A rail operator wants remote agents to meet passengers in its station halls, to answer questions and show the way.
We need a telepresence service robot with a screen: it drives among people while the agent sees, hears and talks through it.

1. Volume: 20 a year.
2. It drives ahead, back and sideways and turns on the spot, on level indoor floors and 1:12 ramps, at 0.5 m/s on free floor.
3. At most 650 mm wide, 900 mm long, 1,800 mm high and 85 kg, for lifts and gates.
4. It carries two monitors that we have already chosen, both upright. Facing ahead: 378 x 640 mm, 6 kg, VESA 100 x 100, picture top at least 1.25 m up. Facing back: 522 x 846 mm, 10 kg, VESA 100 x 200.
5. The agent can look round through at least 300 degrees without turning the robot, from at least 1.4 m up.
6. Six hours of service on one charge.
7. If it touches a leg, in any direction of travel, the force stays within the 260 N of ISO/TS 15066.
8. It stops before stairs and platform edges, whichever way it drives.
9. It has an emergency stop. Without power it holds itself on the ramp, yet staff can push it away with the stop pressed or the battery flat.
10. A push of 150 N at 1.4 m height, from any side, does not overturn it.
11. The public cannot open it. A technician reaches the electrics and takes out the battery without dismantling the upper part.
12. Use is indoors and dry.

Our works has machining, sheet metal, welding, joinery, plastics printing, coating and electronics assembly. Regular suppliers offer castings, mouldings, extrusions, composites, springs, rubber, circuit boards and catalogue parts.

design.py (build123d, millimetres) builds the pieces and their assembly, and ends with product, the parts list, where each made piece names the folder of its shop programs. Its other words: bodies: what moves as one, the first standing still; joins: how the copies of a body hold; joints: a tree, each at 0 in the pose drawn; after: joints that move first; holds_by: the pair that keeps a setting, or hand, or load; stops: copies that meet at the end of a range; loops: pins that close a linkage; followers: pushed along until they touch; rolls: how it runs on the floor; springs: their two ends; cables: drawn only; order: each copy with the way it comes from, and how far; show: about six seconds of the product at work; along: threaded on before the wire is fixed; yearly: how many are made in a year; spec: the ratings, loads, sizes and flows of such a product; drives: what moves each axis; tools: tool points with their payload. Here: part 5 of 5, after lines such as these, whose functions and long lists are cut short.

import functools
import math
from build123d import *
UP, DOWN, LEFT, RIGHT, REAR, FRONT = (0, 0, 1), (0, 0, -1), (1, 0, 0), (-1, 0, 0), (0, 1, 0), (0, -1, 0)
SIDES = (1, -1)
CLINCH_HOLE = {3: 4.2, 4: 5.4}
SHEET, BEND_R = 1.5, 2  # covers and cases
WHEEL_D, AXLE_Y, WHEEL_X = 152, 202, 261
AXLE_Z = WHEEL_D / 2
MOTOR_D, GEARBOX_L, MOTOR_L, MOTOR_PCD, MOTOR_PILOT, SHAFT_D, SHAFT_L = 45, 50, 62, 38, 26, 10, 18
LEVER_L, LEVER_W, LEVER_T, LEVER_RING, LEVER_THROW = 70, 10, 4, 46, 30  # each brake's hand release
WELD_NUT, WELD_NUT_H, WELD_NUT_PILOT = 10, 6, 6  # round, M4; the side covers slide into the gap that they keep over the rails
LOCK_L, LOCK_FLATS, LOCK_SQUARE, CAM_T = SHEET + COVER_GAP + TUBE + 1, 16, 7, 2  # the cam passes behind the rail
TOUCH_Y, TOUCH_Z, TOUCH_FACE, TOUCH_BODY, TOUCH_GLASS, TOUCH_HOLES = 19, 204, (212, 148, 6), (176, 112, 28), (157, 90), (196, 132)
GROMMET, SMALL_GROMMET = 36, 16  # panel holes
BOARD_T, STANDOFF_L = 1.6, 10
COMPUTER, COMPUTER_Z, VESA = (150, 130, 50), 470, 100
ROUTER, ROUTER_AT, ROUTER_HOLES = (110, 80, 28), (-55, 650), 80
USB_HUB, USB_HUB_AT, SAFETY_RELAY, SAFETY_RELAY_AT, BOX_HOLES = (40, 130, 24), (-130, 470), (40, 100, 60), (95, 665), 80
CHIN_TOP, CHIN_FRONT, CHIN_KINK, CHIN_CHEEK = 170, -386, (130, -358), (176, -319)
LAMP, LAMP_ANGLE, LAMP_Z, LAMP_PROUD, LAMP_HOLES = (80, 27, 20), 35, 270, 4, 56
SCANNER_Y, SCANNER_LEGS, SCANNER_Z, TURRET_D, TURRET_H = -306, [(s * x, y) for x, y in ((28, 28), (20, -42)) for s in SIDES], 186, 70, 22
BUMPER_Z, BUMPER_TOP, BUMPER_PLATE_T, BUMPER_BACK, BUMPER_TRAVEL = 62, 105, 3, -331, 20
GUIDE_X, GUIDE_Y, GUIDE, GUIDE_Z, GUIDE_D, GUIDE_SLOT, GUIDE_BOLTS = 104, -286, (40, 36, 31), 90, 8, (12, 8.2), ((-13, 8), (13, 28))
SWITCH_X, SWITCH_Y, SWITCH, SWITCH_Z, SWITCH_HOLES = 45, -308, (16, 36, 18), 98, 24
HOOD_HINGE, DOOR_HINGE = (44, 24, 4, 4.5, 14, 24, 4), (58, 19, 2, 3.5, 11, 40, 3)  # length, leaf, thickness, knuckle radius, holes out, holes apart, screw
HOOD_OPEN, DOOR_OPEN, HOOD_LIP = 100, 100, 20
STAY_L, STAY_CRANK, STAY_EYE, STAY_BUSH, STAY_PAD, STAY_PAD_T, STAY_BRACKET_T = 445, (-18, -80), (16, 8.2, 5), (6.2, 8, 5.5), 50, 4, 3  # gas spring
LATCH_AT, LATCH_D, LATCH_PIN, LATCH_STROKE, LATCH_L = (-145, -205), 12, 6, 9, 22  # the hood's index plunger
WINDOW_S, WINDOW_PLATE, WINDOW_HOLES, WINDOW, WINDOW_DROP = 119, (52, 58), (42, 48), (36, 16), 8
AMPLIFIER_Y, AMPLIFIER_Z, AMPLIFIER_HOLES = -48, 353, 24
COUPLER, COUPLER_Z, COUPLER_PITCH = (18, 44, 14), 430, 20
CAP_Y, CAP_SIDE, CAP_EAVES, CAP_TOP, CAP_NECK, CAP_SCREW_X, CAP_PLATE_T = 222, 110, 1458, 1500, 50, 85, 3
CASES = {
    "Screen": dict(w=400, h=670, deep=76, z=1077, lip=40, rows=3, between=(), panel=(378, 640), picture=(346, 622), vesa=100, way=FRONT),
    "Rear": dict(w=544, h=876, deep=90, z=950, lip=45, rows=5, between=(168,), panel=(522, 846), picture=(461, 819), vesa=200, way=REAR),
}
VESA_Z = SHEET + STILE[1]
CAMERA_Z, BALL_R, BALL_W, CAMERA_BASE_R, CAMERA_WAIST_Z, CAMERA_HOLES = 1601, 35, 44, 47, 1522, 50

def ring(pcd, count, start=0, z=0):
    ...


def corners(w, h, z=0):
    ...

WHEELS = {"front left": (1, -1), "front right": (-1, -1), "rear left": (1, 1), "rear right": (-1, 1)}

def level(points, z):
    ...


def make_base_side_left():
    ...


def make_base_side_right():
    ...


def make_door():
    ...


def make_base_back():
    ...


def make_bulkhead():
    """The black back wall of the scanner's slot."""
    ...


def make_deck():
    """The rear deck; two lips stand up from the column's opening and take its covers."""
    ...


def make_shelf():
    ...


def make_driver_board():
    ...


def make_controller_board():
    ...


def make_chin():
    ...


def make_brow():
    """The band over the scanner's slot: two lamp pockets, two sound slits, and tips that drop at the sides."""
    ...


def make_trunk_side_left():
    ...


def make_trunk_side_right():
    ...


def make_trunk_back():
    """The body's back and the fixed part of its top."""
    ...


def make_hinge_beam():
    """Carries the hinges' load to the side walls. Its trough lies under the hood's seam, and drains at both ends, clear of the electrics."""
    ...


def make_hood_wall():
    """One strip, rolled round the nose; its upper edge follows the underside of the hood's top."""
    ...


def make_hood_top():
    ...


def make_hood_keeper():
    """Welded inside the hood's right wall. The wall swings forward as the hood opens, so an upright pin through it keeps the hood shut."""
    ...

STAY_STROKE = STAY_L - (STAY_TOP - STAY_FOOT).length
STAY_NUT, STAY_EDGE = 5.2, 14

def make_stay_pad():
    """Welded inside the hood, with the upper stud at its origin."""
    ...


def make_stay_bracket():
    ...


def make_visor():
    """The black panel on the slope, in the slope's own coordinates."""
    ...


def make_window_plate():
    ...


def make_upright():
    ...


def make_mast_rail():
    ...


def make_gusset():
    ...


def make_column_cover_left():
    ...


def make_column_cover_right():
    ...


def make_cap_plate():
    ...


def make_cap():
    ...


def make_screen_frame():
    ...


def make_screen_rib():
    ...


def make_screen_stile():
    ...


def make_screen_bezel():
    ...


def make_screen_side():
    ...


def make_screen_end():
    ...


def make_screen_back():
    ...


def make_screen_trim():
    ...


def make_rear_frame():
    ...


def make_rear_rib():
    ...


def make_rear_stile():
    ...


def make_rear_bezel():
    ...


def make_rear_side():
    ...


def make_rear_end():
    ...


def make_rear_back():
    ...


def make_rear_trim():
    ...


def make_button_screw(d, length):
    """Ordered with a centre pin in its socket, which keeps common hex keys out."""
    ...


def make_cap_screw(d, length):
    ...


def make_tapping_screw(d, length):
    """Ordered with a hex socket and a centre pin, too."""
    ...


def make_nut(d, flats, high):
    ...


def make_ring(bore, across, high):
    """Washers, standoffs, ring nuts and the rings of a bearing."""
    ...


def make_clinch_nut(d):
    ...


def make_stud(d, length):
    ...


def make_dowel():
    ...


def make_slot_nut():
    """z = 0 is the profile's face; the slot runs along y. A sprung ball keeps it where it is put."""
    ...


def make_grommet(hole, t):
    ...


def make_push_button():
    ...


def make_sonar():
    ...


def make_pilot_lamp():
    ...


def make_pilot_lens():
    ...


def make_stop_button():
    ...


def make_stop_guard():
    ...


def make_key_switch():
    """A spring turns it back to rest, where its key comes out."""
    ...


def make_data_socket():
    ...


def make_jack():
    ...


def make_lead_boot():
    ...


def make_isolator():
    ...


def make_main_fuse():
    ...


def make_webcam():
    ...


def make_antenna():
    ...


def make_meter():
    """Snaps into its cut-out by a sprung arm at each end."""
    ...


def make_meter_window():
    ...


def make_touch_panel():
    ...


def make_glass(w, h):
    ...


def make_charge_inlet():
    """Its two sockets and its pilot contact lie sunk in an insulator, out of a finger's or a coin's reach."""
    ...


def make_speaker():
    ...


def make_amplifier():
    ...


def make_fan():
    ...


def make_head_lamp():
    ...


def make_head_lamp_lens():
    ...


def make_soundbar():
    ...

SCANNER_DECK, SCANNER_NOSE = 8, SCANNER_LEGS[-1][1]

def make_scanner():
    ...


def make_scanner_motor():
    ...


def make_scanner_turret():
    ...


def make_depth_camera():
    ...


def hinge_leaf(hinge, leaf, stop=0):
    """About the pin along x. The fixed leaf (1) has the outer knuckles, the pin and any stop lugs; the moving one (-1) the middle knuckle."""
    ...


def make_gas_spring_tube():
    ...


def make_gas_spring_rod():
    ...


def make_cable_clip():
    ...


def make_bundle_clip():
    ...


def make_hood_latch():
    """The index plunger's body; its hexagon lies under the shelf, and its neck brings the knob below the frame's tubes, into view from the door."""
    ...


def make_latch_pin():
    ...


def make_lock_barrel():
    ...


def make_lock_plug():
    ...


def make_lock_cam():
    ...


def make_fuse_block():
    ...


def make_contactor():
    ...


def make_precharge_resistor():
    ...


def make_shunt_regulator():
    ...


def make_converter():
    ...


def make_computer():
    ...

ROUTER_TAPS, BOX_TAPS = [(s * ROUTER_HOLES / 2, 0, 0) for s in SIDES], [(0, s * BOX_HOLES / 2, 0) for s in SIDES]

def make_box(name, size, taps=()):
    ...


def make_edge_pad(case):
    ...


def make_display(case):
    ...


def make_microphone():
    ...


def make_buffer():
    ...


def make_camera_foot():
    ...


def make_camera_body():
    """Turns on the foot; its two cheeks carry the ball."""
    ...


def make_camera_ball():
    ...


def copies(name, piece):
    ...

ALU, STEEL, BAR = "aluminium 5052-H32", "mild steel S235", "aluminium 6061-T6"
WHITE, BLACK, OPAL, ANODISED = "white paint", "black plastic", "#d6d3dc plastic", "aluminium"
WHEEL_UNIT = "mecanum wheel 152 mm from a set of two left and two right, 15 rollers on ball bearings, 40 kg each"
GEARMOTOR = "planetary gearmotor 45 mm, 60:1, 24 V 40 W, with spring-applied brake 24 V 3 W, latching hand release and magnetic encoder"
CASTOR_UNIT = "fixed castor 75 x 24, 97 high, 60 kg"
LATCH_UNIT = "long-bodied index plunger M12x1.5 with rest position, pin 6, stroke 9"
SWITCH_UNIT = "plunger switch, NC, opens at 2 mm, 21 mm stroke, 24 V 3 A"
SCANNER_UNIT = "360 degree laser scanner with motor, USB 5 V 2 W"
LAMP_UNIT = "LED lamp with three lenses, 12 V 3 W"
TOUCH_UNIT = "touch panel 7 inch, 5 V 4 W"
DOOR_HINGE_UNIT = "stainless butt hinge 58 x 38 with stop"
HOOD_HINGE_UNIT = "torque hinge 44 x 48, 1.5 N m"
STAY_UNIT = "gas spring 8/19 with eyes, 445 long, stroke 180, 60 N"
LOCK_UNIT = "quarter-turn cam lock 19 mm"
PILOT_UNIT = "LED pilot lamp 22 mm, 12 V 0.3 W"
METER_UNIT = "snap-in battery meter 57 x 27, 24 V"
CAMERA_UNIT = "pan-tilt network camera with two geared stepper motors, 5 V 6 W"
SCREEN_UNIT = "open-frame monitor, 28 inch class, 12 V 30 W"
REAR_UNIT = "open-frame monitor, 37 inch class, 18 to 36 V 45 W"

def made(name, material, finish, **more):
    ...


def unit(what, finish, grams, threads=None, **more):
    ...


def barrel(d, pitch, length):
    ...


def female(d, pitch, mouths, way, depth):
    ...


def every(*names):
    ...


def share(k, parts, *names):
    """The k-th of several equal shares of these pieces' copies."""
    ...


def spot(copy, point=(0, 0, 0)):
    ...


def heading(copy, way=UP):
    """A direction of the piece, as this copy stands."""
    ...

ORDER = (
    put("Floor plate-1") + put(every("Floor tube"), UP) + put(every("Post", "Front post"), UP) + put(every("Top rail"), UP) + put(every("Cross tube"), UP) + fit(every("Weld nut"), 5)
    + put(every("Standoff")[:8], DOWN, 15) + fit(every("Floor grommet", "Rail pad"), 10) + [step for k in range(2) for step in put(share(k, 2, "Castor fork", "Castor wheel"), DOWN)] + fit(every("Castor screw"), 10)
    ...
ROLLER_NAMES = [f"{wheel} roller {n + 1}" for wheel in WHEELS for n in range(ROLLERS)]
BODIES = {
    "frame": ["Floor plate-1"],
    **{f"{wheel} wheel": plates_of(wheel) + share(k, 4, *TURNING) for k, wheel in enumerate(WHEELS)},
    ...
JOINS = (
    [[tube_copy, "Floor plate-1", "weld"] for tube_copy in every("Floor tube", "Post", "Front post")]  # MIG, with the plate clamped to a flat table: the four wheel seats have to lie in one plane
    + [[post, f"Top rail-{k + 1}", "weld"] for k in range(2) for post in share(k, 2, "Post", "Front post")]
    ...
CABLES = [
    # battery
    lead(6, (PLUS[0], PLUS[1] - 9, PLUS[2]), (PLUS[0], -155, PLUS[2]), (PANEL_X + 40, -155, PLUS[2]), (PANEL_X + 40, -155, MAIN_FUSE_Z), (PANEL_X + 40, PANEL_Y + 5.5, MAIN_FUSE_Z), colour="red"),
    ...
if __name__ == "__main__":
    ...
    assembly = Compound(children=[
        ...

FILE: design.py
        *copies("Panel screw", make_button_screw(4, 8)),  # Panel screw
        *copies("Washer", make_ring(4.3, 9, 0.8)),  # Washer
        *copies("Isolator", make_isolator()),  # Isolator
        *copies("Main fuse", make_main_fuse()),  # Main fuse
        *copies("Standoff", make_ring(3, CLINCH_HOLE[3], STANDOFF_L)),  # Standoff
        *copies("Driver board", make_driver_board()),  # Driver board
        *copies("Controller board", make_controller_board()),  # Controller board
        *copies("Board screw", make_button_screw(3, 6)),  # Board screw
        *copies("Bulkhead", make_bulkhead()),  # Bulkhead
        *copies("Bulkhead screw", make_button_screw(4, 6)),  # Bulkhead screw
        *copies("Chin", make_chin()),  # Chin
        *copies("Chin screw", make_tapping_screw(3.5, 13)),  # Chin screw
        *copies("Sonar", make_sonar()),  # Sonar
        *copies("Corner sonar", make_sonar()),  # Corner sonar
        *copies("Sonar nut", make_ring(18, 24, 4)),  # Sonar nut
        *copies("Scanner", make_scanner()),  # Scanner
        *copies("Scanner motor", make_scanner_motor()),  # Scanner motor
        *copies("Scanner turret", make_scanner_turret()),  # Scanner turret
        *copies("Scanner screw", make_button_screw(3, 10)),  # Scanner screw
        *copies("Brow", make_brow()),  # Brow
        *copies("Brow screw", make_tapping_screw(3.5, 13)),  # Brow screw
        *copies("Head lamp", make_head_lamp()),  # Head lamp
        *copies("Head lamp lens", make_head_lamp_lens()),  # Head lamp lens
        *copies("Lamp screw", make_button_screw(3, 10)),  # Lamp screw
        *copies("Soundbar", make_soundbar()),  # Soundbar
        *copies("Soundbar screw", make_tapping_screw(3.5, 13)),  # Soundbar screw
        *copies("Base side left", make_base_side_left()),  # Base side left
        *copies("Base side right", make_base_side_right()),  # Base side right
        *copies("Base back", make_base_back()),  # Base back
        *copies("Under screw", make_button_screw(4, 8)),  # Under screw
        *copies("Clinch nut M4", make_clinch_nut(4)),  # Clinch nut M4
        *copies("Clinch nut M3", make_clinch_nut(3)),  # Clinch nut M3
        *copies("Touch panel", make_touch_panel()),  # Touch panel
        *copies("Touch glass", make_glass(*TOUCH_GLASS)),  # Touch glass
        *copies("Touch screw", make_button_screw(3, 10)),  # Touch screw
        *copies("Push button", make_push_button()),  # Push button
        *copies("Button nut", make_ring(19, 25, 3)),  # Button nut
        *copies("Door", make_door()),  # Door
        *copies("Door hinge", hinge_leaf(DOOR_HINGE, 1, DOOR_OPEN)),  # Door hinge
        *copies("Door hinge leaf", hinge_leaf(DOOR_HINGE, -1)),  # Door hinge leaf
        *copies("Door screw", make_button_screw(3, 6)),  # Door screw
        *copies("Lock barrel", make_lock_barrel()),  # Lock barrel
        *copies("Lock plug", make_lock_plug()),  # Lock plug
        *copies("Lock cam", make_lock_cam()),  # Lock cam
        *copies("Cam screw", make_button_screw(4, 8)),  # Cam screw
        *copies("Charge inlet", make_charge_inlet()),  # Charge inlet
        *copies("Inlet screw", make_button_screw(3, 8)),  # Inlet screw
        *copies("Fan", make_fan()),  # Fan
        *copies("Fan screw", make_button_screw(4, 35)),  # Fan screw
        *copies("Fan nut", make_nut(4, 7, 5)),  # Fan nut
        *copies("Deck", make_deck()),  # Deck
        *copies("Deck screw", make_button_screw(4, 6)),  # Deck screw
        *copies("Shelf", make_shelf()),  # Shelf
        *copies("Shelf screw", make_button_screw(4, 6)),  # Shelf screw
        *copies("Fuse block", make_fuse_block()),  # Fuse block
        *copies("Contactor", make_contactor()),  # Contactor
        *copies("Precharge resistor", make_precharge_resistor()),  # Precharge resistor
        *copies("Shunt regulator", make_shunt_regulator()),  # Shunt regulator
        *copies("Hood latch", make_hood_latch()),  # Hood latch
        *copies("Latch pin", make_latch_pin()),  # Latch pin
        *copies("Latch nut", make_nut(LATCH_D, 18, 6)),  # Latch nut
        *copies("Converter 19 V", make_converter()),  # Converter 19 V
        *copies("Converter 12 V", make_converter()),  # Converter 12 V
        *copies("Converter 5 V", make_converter()),  # Converter 5 V
        *copies("Unit screw", make_button_screw(4, 8)),  # Unit screw
        *copies("Trunk side left", make_trunk_side_left()),  # Trunk side left
        *copies("Trunk side right", make_trunk_side_right()),  # Trunk side right
        *copies("Trunk screw", make_button_screw(4, 8)),  # Trunk screw
        *copies("Trunk back", make_trunk_back()),  # Trunk back
        *copies("Trunk back screw", make_button_screw(4, 8)),  # Trunk back screw
        *copies("Trunk grommet", make_grommet(SMALL_GROMMET, SHEET)),  # Trunk grommet
        *copies("Computer", make_computer()),  # Computer
        *copies("Router", make_box("Router", ROUTER, ROUTER_TAPS)),  # Router
        *copies("USB hub", make_box("USB hub", USB_HUB, BOX_TAPS)),  # USB hub
        *copies("Safety relay", make_box("Safety relay", SAFETY_RELAY, BOX_TAPS)),  # Safety relay
        *copies("Hinge beam", make_hinge_beam()),  # Hinge beam
        *copies("Beam stud", make_stud(4, 10)),  # Beam stud
        *copies("Beam nut", make_nut(4, 7, 3.2)),  # Beam nut
        *copies("Pilot lamp", make_pilot_lamp()),  # Pilot lamp
        *copies("Red lens", make_pilot_lens()),  # Red lens
        *copies("Amber lens", make_pilot_lens()),  # Amber lens
        *copies("Green lens", make_pilot_lens()),  # Green lens
        *copies("Stop button", make_stop_button()),  # Stop button
        *copies("Stop guard", make_stop_guard()),  # Stop guard
        *copies("Key switch", make_key_switch()),  # Key switch
        *copies("Panel nut", make_ring(22, 28, 4)),  # Panel nut
        *copies("Data socket", make_data_socket()),  # Data socket
        *copies("Jack", make_jack()),  # Jack
        *copies("Lead boot", make_lead_boot()),  # Lead boot
        *copies("Jack nut", make_ring(10, 14, 2.5)),  # Jack nut
        *copies("Antenna", make_antenna()),  # Antenna
        *copies("Antenna nut", make_nut(6.35, 8, 2)),  # Antenna nut
        *copies("Meter", make_meter()),  # Meter
        *copies("Meter window", make_meter_window()),  # Meter window
        *copies("Speaker", make_speaker()),  # Speaker
        *copies("Speaker stud", make_stud(3, 8)),  # Speaker stud
        *copies("Speaker nut", make_nut(3, 5.5, 2.4)),  # Speaker nut
        *copies("Amplifier", make_amplifier()),  # Amplifier
        *copies("Amplifier screw", make_button_screw(3, 8)),  # Amplifier screw
        *copies("Hood wall", make_hood_wall()),  # Hood wall
        *copies("Hood top", make_hood_top()),  # Hood top
        *copies("Hood keeper", make_hood_keeper()),  # Hood keeper
        *copies("Hood hinge", hinge_leaf(HOOD_HINGE, 1)),  # Hood hinge
        *copies("Hood hinge leaf", hinge_leaf(HOOD_HINGE, -1)),  # Hood hinge leaf
        *copies("Hinge screw", make_button_screw(4, 12)),  # Hinge screw
        *copies("Visor", make_visor()),  # Visor
        *copies("Window plate", make_window_plate()),  # Window plate
        *copies("Depth camera", make_depth_camera()),  # Depth camera
        *copies("Window screw", make_button_screw(3, 12)),  # Window screw
        *copies("Cable clip", make_cable_clip()),  # Cable clip
        *copies("Stay pad", make_stay_pad()),  # Stay pad
        *copies("Pad stud", make_stud(6, 25)),  # Pad stud
        *copies("Pad nut", make_nut(6, 10, STAY_NUT)),  # Pad nut
        *copies("Stay bracket", make_stay_bracket()),  # Stay bracket
        *copies("Bracket stud", make_stud(6, 20)),  # Bracket stud
        *copies("Bracket screw", make_button_screw(4, 10)),  # Bracket screw
        *copies("Stay bush", make_ring(*STAY_BUSH)),  # Stay bush
        *copies("Gas spring tube", make_gas_spring_tube()),  # Gas spring tube
        *copies("Gas spring rod", make_gas_spring_rod()),  # Gas spring rod
        *copies("Stay washer", make_ring(6.4, 12, 1.6)),  # Stay washer
        *copies("Stay nut", make_nut(6, 10, 7)),  # Stay nut
        *copies("Upright", make_upright()),  # Upright
        *copies("Mast screw", make_button_screw(8, 20)),  # Mast screw
        *copies("Brace screw", make_cap_screw(6, 10)),  # Brace screw
        *copies("Upright slot nut", make_slot_nut()),  # Upright slot nut
        *copies("Rail slot nut", make_slot_nut()),  # Rail slot nut
        *copies("Mast rail", make_mast_rail()),  # Mast rail
        *copies("Gusset", make_gusset()),  # Gusset
        *copies("Gusset screw", make_button_screw(6, 10)),  # Gusset screw
        *copies("Gusset dowel", make_dowel()),  # Gusset dowel
        *copies("Lead coupler", make_box("Lead coupler", COUPLER)),  # Lead coupler
        *copies("Bundle clip", make_bundle_clip()),  # Bundle clip
        *copies("Rail screw", make_button_screw(8, 20)),  # Rail screw
        *copies("Column cover left", make_column_cover_left()),  # Column cover left
        *copies("Column cover right", make_column_cover_right()),  # Column cover right
        *copies("Column screw", make_button_screw(3, 6)),  # Column screw
        *copies("Cap plate", make_cap_plate()),  # Cap plate
        *copies("Cap grommet", make_grommet(GROMMET, CAP_PLATE_T)),  # Cap grommet
        *copies("Cap", make_cap()),  # Cap
        *copies("Cap screw", make_tapping_screw(3.5, 13)),  # Cap screw
        *copies("Webcam", make_webcam()),  # Webcam
        *copies("Microphone", make_microphone()),  # Microphone
        *copies("Camera foot", make_camera_foot()),  # Camera foot
        *copies("Camera body", make_camera_body()),  # Camera body
        *copies("Camera ball", make_camera_ball()),  # Camera ball
        *copies("Camera screw", make_button_screw(4, 12)),  # Camera screw
        *copies("Case bolt", make_button_screw(6, 12)),  # Case bolt
        *copies("Display screw", make_button_screw(4, 10)),  # Display screw
        *copies("Screen frame", make_screen_frame()),  # Screen frame
        *copies("Screen rib", make_screen_rib()),  # Screen rib
        *copies("Screen stile", make_screen_stile()),  # Screen stile
        *copies("Screen pad", make_edge_pad(CASES["Screen"])),  # Screen pad
        *copies("Screen bezel", make_screen_bezel()),  # Screen bezel
        *copies("Screen side", make_screen_side()),  # Screen side
        *copies("Screen end", make_screen_end()),  # Screen end
        *copies("Screen back", make_screen_back()),  # Screen back
        *copies("Screen trim", make_screen_trim()),  # Screen trim
        *copies("Screen display", make_display(CASES["Screen"])),  # Screen display
        *copies("Screen glass", make_glass(*CASES["Screen"]["picture"])),  # Screen glass
        *copies("Screen skin screw", make_tapping_screw(2.9, 6.5)),  # Screen skin screw
        *copies("Rear frame", make_rear_frame()),  # Rear frame
        *copies("Rear rib", make_rear_rib()),  # Rear rib
        *copies("Rear stile", make_rear_stile()),  # Rear stile
        *copies("Rear pad", make_edge_pad(CASES["Rear"])),  # Rear pad
        *copies("Rear bezel", make_rear_bezel()),  # Rear bezel
        *copies("Rear side", make_rear_side()),  # Rear side
        *copies("Rear end", make_rear_end()),  # Rear end
        *copies("Rear back", make_rear_back()),  # Rear back
        *copies("Rear trim", make_rear_trim()),  # Rear trim
        *copies("Rear display", make_display(CASES["Rear"])),  # Rear display
        *copies("Rear glass", make_glass(*CASES["Rear"]["picture"])),  # Rear glass
        *copies("Rear skin screw", make_tapping_screw(2.9, 6.5)),  # Rear skin screw
        *copies("Buffer", make_buffer()),  # Buffer
    ])

product = {
    "name": "ROPI telepresence service robot",
    "yearly": 20,
    "pieces": {
        # wheels and drives
        "Wheel plate left": unit(WHEEL_UNIT, "chrome", 185),
        "Wheel plate right": unit(WHEEL_UNIT, "chrome", 185),
        "Roller pin": unit(WHEEL_UNIT, "stainless steel", 13),
        "Roller tread": unit(WHEEL_UNIT, "black rubber", 13),
        "Hub": made("Hub", BAR, ANODISED),
        "Wheel drum": unit(WHEEL_UNIT, ANODISED, 35),
        "Hub cap": made("Hub cap", BAR, ANODISED),
        "Hub screw": {"bought": "ISO4762 M4x55"},
        "Axle washer": unit("heavy washer DIN 7349 5.3 x 15 x 2, 200 HV", "blackened steel", 2.4),
        "Axle screw": {"bought": "ISO4762 M5x12", "finish": "blackened steel"},  # with medium thread lock, tightened to 4 N m
        "Axle": made("Axle", "steel C45", "blackened steel"),
        "Hub key": unit("parallel key DIN 6885 A 4 x 4 x 20", "steel", 2.4),
        "Coupling key": unit("parallel key DIN 6885 A 3 x 3 x 14", "steel", 0.9),
        "Bearing inner ring": {"bought": "BEARING 6001"},
        "Bearing outer ring": {"bought": "BEARING 6001"},
        "Bearing spacer": made("Bearing spacer", "steel C45", "blackened steel"),
        "Axle clip": {"bought": "DIN6799 9"},
        "Coupling": made("Coupling", "steel C45", "blackened steel"),
        "Bearing block": made("Bearing block", BAR, ANODISED),
        "Motor flange": made("Motor flange", BAR, ANODISED),
        "Gearmotor": unit(GEARMOTOR, "zinc steel", 780, female(4, 0.7, ring(MOTOR_PCD, 4), DOWN, 8)),
        "Gearmotor shaft": unit(GEARMOTOR, "steel", 24),
        "Motor brake": unit(GEARMOTOR, "blackened steel", 90),
        "Brake lever": unit(GEARMOTOR, "blackened steel", 28),
        "Encoder": unit(GEARMOTOR, BLACK, 25),
        "Motor screw": {"bought": "ISO4762 M4x10"},
        "Flange screw": {"bought": "ISO4762 M4x16"},
        "Block screw": {"bought": "ISO4762 M5x12"},
        # chassis
        "Floor plate": made("Floor plate", STEEL, WHITE),
        "Top rail": made("Top rail", STEEL, WHITE),
        "Front post": made("Front post", STEEL, WHITE),
        "Post": made("Post", STEEL, WHITE),
        "Cross tube": made("Cross tube", STEEL, WHITE),
        "Floor tube": made("Floor tube", STEEL, WHITE),
        "Weld nut": unit("round weld nut M4, 10 x 6", WHITE, 3.2, female(4, 0.7, [(0, 0, WELD_NUT_H)], DOWN, WELD_NUT_H + 0.6), material=STEEL),
        "Floor grommet": unit("rubber grommet for a 36 hole in 4 mm", "black rubber", 3, material="rubber"),
        "Grommet": unit("rubber grommet for a 36 hole in 1.5 mm", "black rubber", 3, material="rubber"),
        "Rail pad": unit("self-adhesive rubber pad 30 x 8 x 2", "black rubber", 0.6, material="rubber"),
        "Castor fork": unit(CASTOR_UNIT, "zinc steel", 150),
        "Castor wheel": unit(CASTOR_UNIT, "grey rubber", 100),
        "Castor screw": {"bought": "ISO7380 M5x6"},
        "Step sensor": unit("time-of-flight distance sensor M18, 1 m, 5 V, serial bus", BLACK, 18, barrel(18, 1, 16)),
        "Step bracket": made("Step bracket", ALU, "black paint"),
        "Step screw": {"bought": "ISO7380 M4x6"},
        # bumper
        "Bumper face": made("Bumper face", "steel DC01", "#b01818 paint"),
        "Bumper plate": made("Bumper plate", ALU, WHITE),
        "Bumper strip": made("Bumper strip", "rubber EPDM", "black rubber"),
        "Bumper screw": {"bought": "ISO7380 M3x5"},
        "Bumper pin": made("Bumper pin", "stainless steel 303", "stainless steel"),
        "Bumper nut": {"bought": "ISO7040 M6"},
        "Bumper spring": made("Bumper spring", "stainless steel 304", "stainless steel"),
        "Bumper guide": made("Bumper guide", "acetal (POM)", BLACK),
        "Guide screw": {"bought": "ISO4762 M4x35"},
        "Bumper clip": {"bought": "DIN6799 6"},
        "Bumper rail": made("Bumper rail", STEEL, "zinc steel"),
        "Bumper spacer": unit("steel spacer 10 x 6.2 x 5.5", "zinc steel", 2),
        "Bumper bolt": {"bought": "ISO4762 M6x16"},
        "Bumper switch": unit(SWITCH_UNIT, BLACK, 14),
        "Switch plunger": unit(SWITCH_UNIT, "red plastic", 1),
        "Switch screw": {"bought": "ISO7380 M3x6"},
        # in the base
        "Battery": unit("LiFePO4 battery pack 25.6 V 40 Ah with protection board, thermistor, USB data port and grip", "#27425f plastic", 8600),
        "Battery clamp": made("Battery clamp", ALU, ANODISED),
        "Battery pad": unit("self-adhesive EPDM foam pad 70 x 14 x 5, faced with PE slip film", "black rubber", 1, material="foam"),
        "Clamp screw": {"bought": "ISO7380 M4x6"},
        "Switch panel": made("Switch panel", ALU, ANODISED),
        "Panel screw": {"bought": "ISO7380 M4x8"},
        "Washer": {"bought": "ISO7089 M4"},
        "Isolator": unit("battery isolator switch 48 V 50 A, M22", "red plastic", 60, barrel(22, 1, 30)),
        "Main fuse": unit("panel fuse holder with fuse 30 A, M22", BLACK, 35, barrel(22, 1, 36)),
        "Standoff": {"bought": "STANDOFF M3x10"},
        "Driver board": made("Driver board", "FR4", "green"),
        "Controller board": made("Controller board", "FR4", "green"),
        "Board screw": {"bought": "ISO7380 M3x6"},
        # nose
        "Bulkhead": made("Bulkhead", ALU, "black paint"),
        "Bulkhead screw": {"bought": "ISO7380 M4x6"},
        "Chin": made("Chin", "PETG", WHITE),
        "Chin screw": {"bought": "TAPPING 3.5x13"},
        "Sonar": unit("ultrasonic sensor M18, 5 V, serial bus", BLACK, 15, barrel(18, 1, 18)),
        "Corner sonar": unit("wide-beam ultrasonic sensor M18, 5 V, serial bus", "#1f6a96 plastic", 15, barrel(18, 1, 18)),
        "Sonar nut": unit("panel nut M18x1", BLACK, 2, female(18, 1, [(0, 0, 0)], UP, 4)),
        "Scanner": unit(SCANNER_UNIT, BLACK, 80, female(3, 0.5, level(SCANNER_LEGS, CHIN_TOP - SCANNER_Z), UP, 8)),
        "Scanner motor": unit(SCANNER_UNIT, "#a39a80 paint", 35),
        "Scanner turret": unit(SCANNER_UNIT, BLACK, 55),
        "Scanner screw": {"bought": "ISO7380 M3x10"},
        "Brow": made("Brow", "PETG", WHITE),
        "Brow screw": {"bought": "TAPPING 3.5x13"},
        "Head lamp": unit(LAMP_UNIT, BLACK, 45, female(3, 0.5, [(s * LAMP_HOLES / 2, 0, -LAMP[2]) for s in SIDES], UP, 8)),
        "Head lamp lens": unit(LAMP_UNIT, "chrome", 6),
        "Lamp screw": {"bought": "ISO7380 M3x10"},
        "Soundbar": unit("boxed speaker 10 W 8 ohm", BLACK, 150),
        "Soundbar screw": {"bought": "TAPPING 3.5x13"},
        # base covers and their fittings
        "Base side left": made("Base side left", ALU, WHITE),
        "Base side right": made("Base side right", ALU, WHITE),
        "Base back": made("Base back", ALU, WHITE),
        "Under screw": {"bought": "ISO7380 M4x8"},
        "Clinch nut M4": {"bought": "CLINCH M4"},
        "Clinch nut M3": {"bought": "CLINCH M3"},
        "Touch panel": unit(TOUCH_UNIT, "#e6e0dc plastic", 420),
        "Touch glass": unit(TOUCH_UNIT, "#35323c plastic", 40),
        "Touch screw": {"bought": "ISO7380 M3x10"},
        "Push button": unit("stainless push button 19 mm, 2 NO, 24 V 2 A", "stainless steel", 18, barrel(19, 1, 20)),
        "Button nut": unit("panel nut M19x1", "steel", 4, female(19, 1, [(0, 0, 0)], UP, 3)),
        "Door": made("Door", ALU, WHITE),
        "Door hinge": unit(DOOR_HINGE_UNIT, "stainless steel", 22),
        "Door hinge leaf": unit(DOOR_HINGE_UNIT, "stainless steel", 18),
        "Door screw": {"bought": "ISO7380 M3x6"},

        "Lock barrel": unit(LOCK_UNIT, "chrome", 28, barrel(19, 1, LOCK_L)),
        "Lock plug": unit(LOCK_UNIT, "chrome", 16, female(4, 0.7, [(0, 0, -LOCK_L - CAM_T)], UP, 8)),
        "Lock cam": unit("cam 40 for a cam lock", "zinc steel", 11),
        "Cam screw": {"bought": "ISO7380 M4x8"},
        "Charge inlet": unit("touch-proof panel socket for the charger, 29.2 V 10 A, with NC pilot contact", BLACK, 20),
        "Inlet screw": {"bought": "ISO7380 M3x8", "finish": "blackened steel"},
        "Fan": unit("fan 80 x 25, 12 V 1.5 W", BLACK, 75),
        "Fan screw": {"bought": "ISO7380 M4x35"},
        "Fan nut": {"bought": "ISO10511 M4"},
        "Deck": made("Deck", ALU, WHITE),
        "Deck screw": {"bought": "ISO7380 M4x6"},
        # shelf
        "Shelf": made("Shelf", ALU, WHITE),
        "Shelf screw": {"bought": "ISO7380 M4x6"},
        "Fuse block": unit("blade fuse block, 8 ways with negative bus, 32 V 60 A", BLACK, 170),
        "Contactor": unit("DC contactor 40 A with mirror contact, coil 12 V 2 W", "grey plastic", 130),
        "Precharge resistor": unit("aluminium-housed resistor 100 ohm 25 W", "aluminium", 16),
        "Shunt regulator": unit("shunt regulator for 24 V drives, clamps at 33 V, 8 ohm 50 W, with thermal cut-out", "aluminium", 110),
        "Hood latch": unit(LATCH_UNIT, "blackened steel", 32, [{"male": True, "d": LATCH_D, "pitch": 1.5, "from": [0, 0, 0], "to": [0, 0, LATCH_L]}]),
        "Latch pin": unit(LATCH_UNIT, BLACK, 18),
        "Latch nut": unit("thin nut ISO 8675 M12x1.5", "zinc steel", 8, female(LATCH_D, 1.5, [(0, 0, 0)], UP, 6)),
        "Converter 19 V": unit("DC-DC converter 24 V to 19 V 5 A", "aluminium", 110),
        "Converter 12 V": unit("DC-DC converter 24 V to 12 V 8 A", "aluminium", 110),
        "Converter 5 V": unit("DC-DC converter 24 V to 5 V 5 A", "aluminium", 110),
        "Unit screw": {"bought": "ISO7380 M4x8"},
        # trunk
        "Trunk side left": made("Trunk side left", ALU, WHITE),
        "Trunk side right": made("Trunk side right", ALU, WHITE),
        "Trunk screw": {"bought": "ISO7380 M4x8"},
        "Trunk back": made("Trunk back", ALU, WHITE),
        "Trunk back screw": {"bought": "ISO7380 M4x8"},
        "Trunk grommet": unit("rubber grommet for a 16 hole in 1.5 mm", "black rubber", 1, material="rubber"),
        "Computer": unit("fanless computer 19 V 35 W, 2 HDMI, 2 LAN, 4 USB", "dark grey paint", 950, female(4, 0.7, corners(VESA, VESA), UP, 8)),
        "Router": unit("LTE and Wi-Fi router 12 V 6 W", "#3a4a66 paint", 220, female(4, 0.7, ROUTER_TAPS, UP, 8)),
        "USB hub": unit("powered USB hub, 7 ports, 5 V 10 W", "dark grey paint", 160, female(4, 0.7, BOX_TAPS, UP, 8)),
        "Safety relay": unit("two-channel safety relay with monitored reset, 12 V 2 W", "#f0c010 plastic", 170, female(4, 0.7, BOX_TAPS, UP, 8)),
        "Hinge beam": made("Hinge beam", ALU, WHITE),
        "Beam stud": {"bought": "STUD M4x10"},
        "Beam nut": {"bought": "ISO4032 M4"},
        "Pilot lamp": unit(PILOT_UNIT, BLACK, 16, barrel(22, 1, 24)),
        "Red lens": unit(PILOT_UNIT, "#8c1c1c plastic", 2),
        "Amber lens": unit(PILOT_UNIT, "#b08a14 plastic", 2),
        "Green lens": unit(PILOT_UNIT, "#22c45a plastic", 2),
        "Stop button": unit("emergency stop button 22 mm, twist to release, 2 NC, 24 V 3 A", "red plastic", 50, barrel(22, 1, 30)),
        "Stop guard": unit("guard ring 60 for a 22 mm stop button", "#f0c010 plastic", 18),
        "Key switch": unit("key switch 22 mm, spring return, key out at rest only, 2 NO, 24 V 2 A", "chrome", 45, barrel(22, 1, 30)),
        "Panel nut": unit("panel nut M22x1", BLACK, 2, female(22, 1, [(0, 0, 0)], UP, 4)),
        "Data socket": unit("panel USB socket M22", BLACK, 14, barrel(22, 1, 22)),
        "Jack": unit("panel audio jack 3.5, M10", "chrome", 9, barrel(10, 0.75, 14)),
        "Lead boot": unit("panel strain-relief boot M10", BLACK, 3, barrel(10, 0.75, 14)),
        "Jack nut": unit("panel nut M10x0.75", "steel", 1.5, female(10, 0.75, [(0, 0, 0)], UP, 2.5)),
        "Antenna": unit("whip antenna on an SMA bulkhead", BLACK, 24, barrel(6.35, 0.7, 10)),
        "Antenna nut": unit("SMA nut 1/4-36", "brass", 0.5, female(6.35, 0.7, [(0, 0, 0)], UP, 2)),
        "Meter": unit(METER_UNIT, "#2c2c38 plastic", 18, material="ABS"),
        "Meter window": unit(METER_UNIT, "#9fc4d8 plastic", 1),
        "Speaker": unit("speaker 50 mm 10 W 8 ohm", BLACK, 90),
        "Speaker stud": {"bought": "STUD M3x8", "finish": WHITE},
        "Speaker nut": {"bought": "ISO4032 M3"},
        "Amplifier": unit("USB audio amplifier 2 x 10 W, 12 V", "dark grey paint", 40, female(3, 0.5, [(s * AMPLIFIER_HOLES / 2, 0, 0) for s in SIDES], UP, 8)),
        "Amplifier screw": {"bought": "ISO7380 M3x8"},
        # hood
        "Hood wall": made("Hood wall", ALU, WHITE),
        "Hood top": made("Hood top", ALU, WHITE),
        "Hood keeper": made("Hood keeper", ALU, WHITE),
        "Hood hinge": unit(HOOD_HINGE_UNIT, "black paint", 32),
        "Hood hinge leaf": unit(HOOD_HINGE_UNIT, "black paint", 26),
        "Hinge screw": {"bought": "ISO7380 M4x12", "finish": "blackened steel"},
        "Visor": made("Visor", "acrylic", BLACK),
        "Window plate": made("Window plate", "acrylic", "#2a2a30 plastic"),
        "Depth camera": unit("depth camera, USB 5 V 2 W", BLACK, 45, female(3, 0.5, corners(*WINDOW_HOLES), DOWN, 9)),
        "Window screw": {"bought": "ISO7380 M3x12"},
        "Cable clip": unit("self-adhesive cable clip for 4 mm", "white plastic", 1, material="PA6"),
        "Stay pad": made("Stay pad", ALU, WHITE),
        "Pad stud": {"bought": "STUD M6x25"},
        "Pad nut": {"bought": "ISO4032 M6"},
        "Stay bracket": made("Stay bracket", STEEL, "zinc steel"),
        "Bracket stud": {"bought": "STUD M6x20"},
        "Bracket screw": {"bought": "ISO7380 M4x10"},
        "Stay bush": unit("steel spacer 8 x 6.2 x 5.5", "zinc steel", 1),
        "Gas spring tube": unit(STAY_UNIT, "black paint", 150),
        "Gas spring rod": unit(STAY_UNIT, "chrome", 90),
        "Stay washer": {"bought": "ISO7089 M6"},
        "Stay nut": {"bought": "ISO7040 M6"},
        # mast
        "Upright": made("Upright", "aluminium 6063-T6", ANODISED),
        "Mast screw": {"bought": "ISO7380 M8x20"},
        "Brace screw": {"bought": "ISO4762 M6x10"},
        "Upright slot nut": unit("slot nut M6 with spring ball for slot 8", "zinc steel", 8, female(6, 1, [(0, 0, -0.4)], DOWN, 7.6)),
        "Rail slot nut": unit("slot nut M6 with spring ball for slot 8", "zinc steel", 8, female(6, 1, [(0, 0, -0.4)], DOWN, 7.6)),
        "Mast rail": made("Mast rail", "aluminium 6063-T6", ANODISED),
        "Gusset": made("Gusset", ALU, ANODISED),
        "Gusset screw": {"bought": "ISO7380 M6x10"},
        "Gusset dowel": {"bought": "ISO2338 5x16"},
        "Lead coupler": unit("in-line coupler for a video, USB or DC lead", BLACK, 10, material="ABS"),
        "Bundle clip": unit("self-adhesive cable clip for 14 mm", "white plastic", 2, material="PA6"),
        "Rail screw": {"bought": "ISO7380 M8x20"},
        "Column cover left": made("Column cover left", ALU, WHITE),
        "Column cover right": made("Column cover right", ALU, WHITE),
        "Column screw": {"bought": "ISO7380 M3x6"},
        "Cap plate": made("Cap plate", ALU, WHITE),
        "Cap grommet": unit("rubber grommet for a 36 hole in 3 mm", "black rubber", 3, material="rubber"),
        "Cap": made("Cap", "PETG", WHITE),
        "Cap screw": {"bought": "TAPPING 3.5x13"},
        "Webcam": unit("panel camera M22, USB 5 V 1 W", BLACK, 25, barrel(22, 1, 24)),
        "Microphone": unit("stick microphone on an adhesive foot, USB", BLACK, 20, material="ABS"),
        "Camera foot": unit(CAMERA_UNIT, "white plastic", 90, female(4, 0.7, [(s * CAMERA_HOLES / 2, 0, 0) for s in SIDES], UP, 9)),
        "Camera body": unit(CAMERA_UNIT, "white plastic", 130),
        "Camera ball": unit(CAMERA_UNIT, BLACK, 70),
        "Camera screw": {"bought": "ISO7380 M4x12"},
        # display cases
        "Case bolt": {"bought": "ISO7380 M6x12"},
        "Display screw": {"bought": "ISO7380 M4x10"},
        "Screen frame": made("Screen frame", ALU, WHITE),
        "Screen rib": made("Screen rib", ALU, WHITE),
        "Screen stile": made("Screen stile", ALU, WHITE),
        "Screen pad": unit("self-adhesive EPDM foam block 25 x 25 x 50", "black rubber", 4, material="foam"),
        "Screen bezel": made("Screen bezel", ALU, WHITE),
        "Screen side": made("Screen side", "acrylic", OPAL),
        "Screen end": made("Screen end", "acrylic", OPAL),
        "Screen back": made("Screen back", "acrylic", OPAL),
        "Screen trim": made("Screen trim", "acrylic", "white plastic"),
        "Screen display": unit(SCREEN_UNIT, BLACK, 5500, female(4, 0.7, corners(VESA, CASES["Screen"]["vesa"], VESA_Z), UP, 10)),
        "Screen glass": unit(SCREEN_UNIT, "#8d93c8 plastic", 500),
        "Screen skin screw": {"bought": "TAPPING 2.9x6.5"},
        "Rear frame": made("Rear frame", ALU, WHITE),
        "Rear rib": made("Rear rib", ALU, WHITE),
        "Rear stile": made("Rear stile", ALU, WHITE),
        "Rear pad": unit("self-adhesive EPDM foam block 25 x 25 x 64", "black rubber", 5, material="foam"),
        "Rear bezel": made("Rear bezel", ALU, WHITE),
        "Rear side": made("Rear side", "acrylic", OPAL),
        "Rear end": made("Rear end", "acrylic", OPAL),
        "Rear back": made("Rear back", "acrylic", OPAL),
        "Rear trim": made("Rear trim", "acrylic", "white plastic"),
        "Rear display": unit(REAR_UNIT, BLACK, 9200, female(4, 0.7, corners(VESA, CASES["Rear"]["vesa"], VESA_Z), UP, 10)),
        "Rear glass": unit(REAR_UNIT, "#1c2230 plastic", 800),
        "Rear skin screw": {"bought": "TAPPING 2.9x6.5"},
        "Buffer": unit("self-adhesive rubber buffer 22 x 15", "black rubber", 3, material="rubber"),
    },
    "bodies": BODIES,
    "joins": JOINS,
    "joints": [
        *[{"name": f"{wheel} wheel", "type": "hinge", "on": "frame", "moves": f"{wheel} wheel", "at": [sx * WHEEL_X, sy * AXLE_Y, AXLE_Z], "axis": LEFT} for wheel, (sx, sy) in WHEELS.items()],
        *[{"name": name, "type": "hinge", "on": name.split(" roller")[0] + " wheel", "moves": name, "at": spot(pin), "axis": heading(pin)} for name, pin in zip(ROLLER_NAMES, every("Roller pin"))],
        *[{"name": f"{wheel} brake lever", "type": "hinge", "on": "frame", "moves": f"{wheel} brake lever", "at": spot(lever), "axis": LEFT, "range": [0, LEVER_THROW], "holds_by": [brake, lever]}
          for wheel, brake, lever in zip(WHEELS, every("Motor brake"), every("Brake lever"))],
        # they run clear of the floor, and land when the robot has tipped back by 5 degrees
        *[{"name": f"{side} castor", "type": "hinge", "on": "frame", "moves": f"{side} castor", "at": spot(wheel), "axis": LEFT} for side, wheel in zip(("left", "right"), every("Castor wheel"))],
        {"name": "camera pan", "type": "hinge", "on": "frame", "moves": "camera body", "at": [0, CAP_Y, CAMERA_WAIST_Z], "axis": UP, "range": [-175, 175]},
        {"name": "camera tilt", "type": "hinge", "on": "camera body", "moves": "camera ball", "at": [0, CAP_Y, CAMERA_Z], "axis": RIGHT, "range": [-20, 70]},
        {"name": "scanner", "type": "hinge", "on": "frame", "moves": "scanner turret", "at": [0, SCANNER_Y, SCANNER_Z + SCANNER_DECK], "axis": UP},
        # a knock on a corner also slews the bumper by up to 5 degrees in its slotted guides
        {"name": "bumper", "type": "slide", "on": "frame", "moves": "bumper", "at": [0, GUIDE_Y, GUIDE_Z], "axis": REAR, "range": [0, BUMPER_TRAVEL]},
        *[{"name": f"{side} plunger", "type": "slide", "on": "frame", "moves": f"{side} plunger", "at": [s * SWITCH_X, SWITCH_Y, SWITCH_Z], "axis": REAR, "range": [0, BUMPER_TRAVEL + 1]} for side, s in zip(("left", "right"), SIDES)],
        # the gas spring's moment stays within the hinges' 3 N m of the weight's, so the hood stays where it is left
        {"name": "hood", "type": "hinge", "on": "frame", "moves": "hood", "at": spot("Hood hinge-1"), "axis": RIGHT, "range": [0, HOOD_OPEN], "after": {"hood latch": LATCH_STROKE}, "holds_by": ["Hood hinge-1", "Hood hinge leaf-1"]},
        # its knob hangs behind the locked door; a spring inside keeps the pin up, and a quarter turn parks it drawn back
        {"name": "hood latch", "type": "slide", "on": "frame", "moves": "latch pin", "at": spot("Hood latch-1"), "axis": DOWN, "range": [0, LATCH_STROKE], "holds_by": ["Hood latch-1", "Latch pin-1"]},
        {"name": "stay foot", "type": "hinge", "on": "frame", "moves": "stay rod", "at": spot("Gas spring rod-1"), "axis": LEFT, "range": [0, 10]},
        {"name": "stay", "type": "slide", "on": "stay rod", "moves": "stay tube", "at": spot("Gas spring rod-1"), "axis": heading("Gas spring rod-1"), "range": [0, STAY_STROKE]},
        {"name": "door", "type": "hinge", "on": "frame", "moves": "door", "at": spot("Door hinge-1"), "axis": DOWN, "range": [0, DOOR_OPEN], "after": {"lock": 90}, "holds_by": "hand"},
        {"name": "lock", "type": "hinge", "on": "door", "moves": "lock", "at": spot("Lock barrel-1"), "axis": RIGHT, "range": [0, 90], "holds_by": ["Lock barrel-1", "Lock plug-1"]},
    ],
    "stops": [
        {"joint": "hood", "at": 0, "between": ["Hood wall-1", "Brow-1"]},
        {"joint": "hood", "at": HOOD_OPEN, "between": ["Gas spring tube-1", "Gas spring rod-1"]},
        {"joint": "door", "at": 0, "between": ["Door-1", "Rail pad-4"]},
        {"joint": "door", "at": DOOR_OPEN, "between": ["Door hinge leaf-1", "Door hinge-1"]},
        {"joint": "bumper", "at": 0, "between": ["Bumper clip-1", "Bumper guide-1"]},
        {"joint": "bumper", "at": BUMPER_TRAVEL, "between": ["Bumper pin-1", "Bumper guide-1"]},
    ],
    "loops": [{"between": ["stay tube", "hood"], "at": spot("Gas spring tube-1"), "axis": LEFT}],
    "followers": [{"joint": f"{side} plunger", "between": [f"Switch plunger-{k + 1}", "Bumper plate-1"], "toward": -1} for k, side in enumerate(("left", "right"))],
    "springs": [{"copy": f"Bumper spring-{k + 1}", "from": ["bumper", [s * GUIDE_X, BUMPER_BACK, GUIDE_Z]], "to": ["frame", [s * GUIDE_X, GUIDE_Y, GUIDE_Z]]} for k, s in enumerate(SIDES)],
    # a wheel: 0.043 N m/A x 60 x 0.65 gives 3 N m at 1.8 A and 5 N m at its driver's limit of 3 A; 380 degrees a second are 0.5 m/s; the brake holds 0.04 N m x 60
    "drives": [
        *[{"joint": f"{wheel} wheel", "by": [f"Gearmotor-{k + 1}", f"Gearmotor shaft-{k + 1}"], "rated": 3, "peak": 5, "speed": 380, "brake": True} for k, wheel in enumerate(WHEELS)],
        {"joint": "camera pan", "by": ["Camera foot-1", "Camera body-1"], "rated": 0.03, "peak": 0.04, "speed": 60},
        {"joint": "camera tilt", "by": ["Camera body-1", "Camera ball-1"], "rated": 0.03, "peak": 0.04, "speed": 40},
        {"joint": "scanner", "by": ["Scanner-1", "Scanner turret-1"], "rated": 0.005, "peak": 0.01, "speed": 1980},
    ],
    "tools": [{"on": "Camera ball-1", "at": [0, CAP_Y - BALL_R, CAMERA_Z], "payload_kg": 0}],
    # the four wheels also carry it sideways and turn it on the spot
    "rolls": {"along": FRONT, "wheels": [[f"{wheel} wheel", *share(k, 4, "Roller tread")] for k, wheel in enumerate(WHEELS)]},
    "cables": CABLES,
    "order": ORDER,
    "show": [
        {"move": {"roll": 700, "scanner": 1440}, "seconds": 2, "steady": True},
        {"move": {"camera pan": 90, "camera tilt": 35}, "seconds": 1.5},
        {"move": {"camera pan": -90, "camera tilt": -15}, "seconds": 3},
        {"move": {"roll": 0, "scanner": 2880, "camera pan": 0, "camera tilt": 0}, "seconds": 2},
    ],
    "spec": {"grams": 65000, "size": [580, 802, 1636], "volts": 25.6, "watts": 170, "run_hours": 6, "mates": [["Screen stile-1", "VESA 100"]]},
}
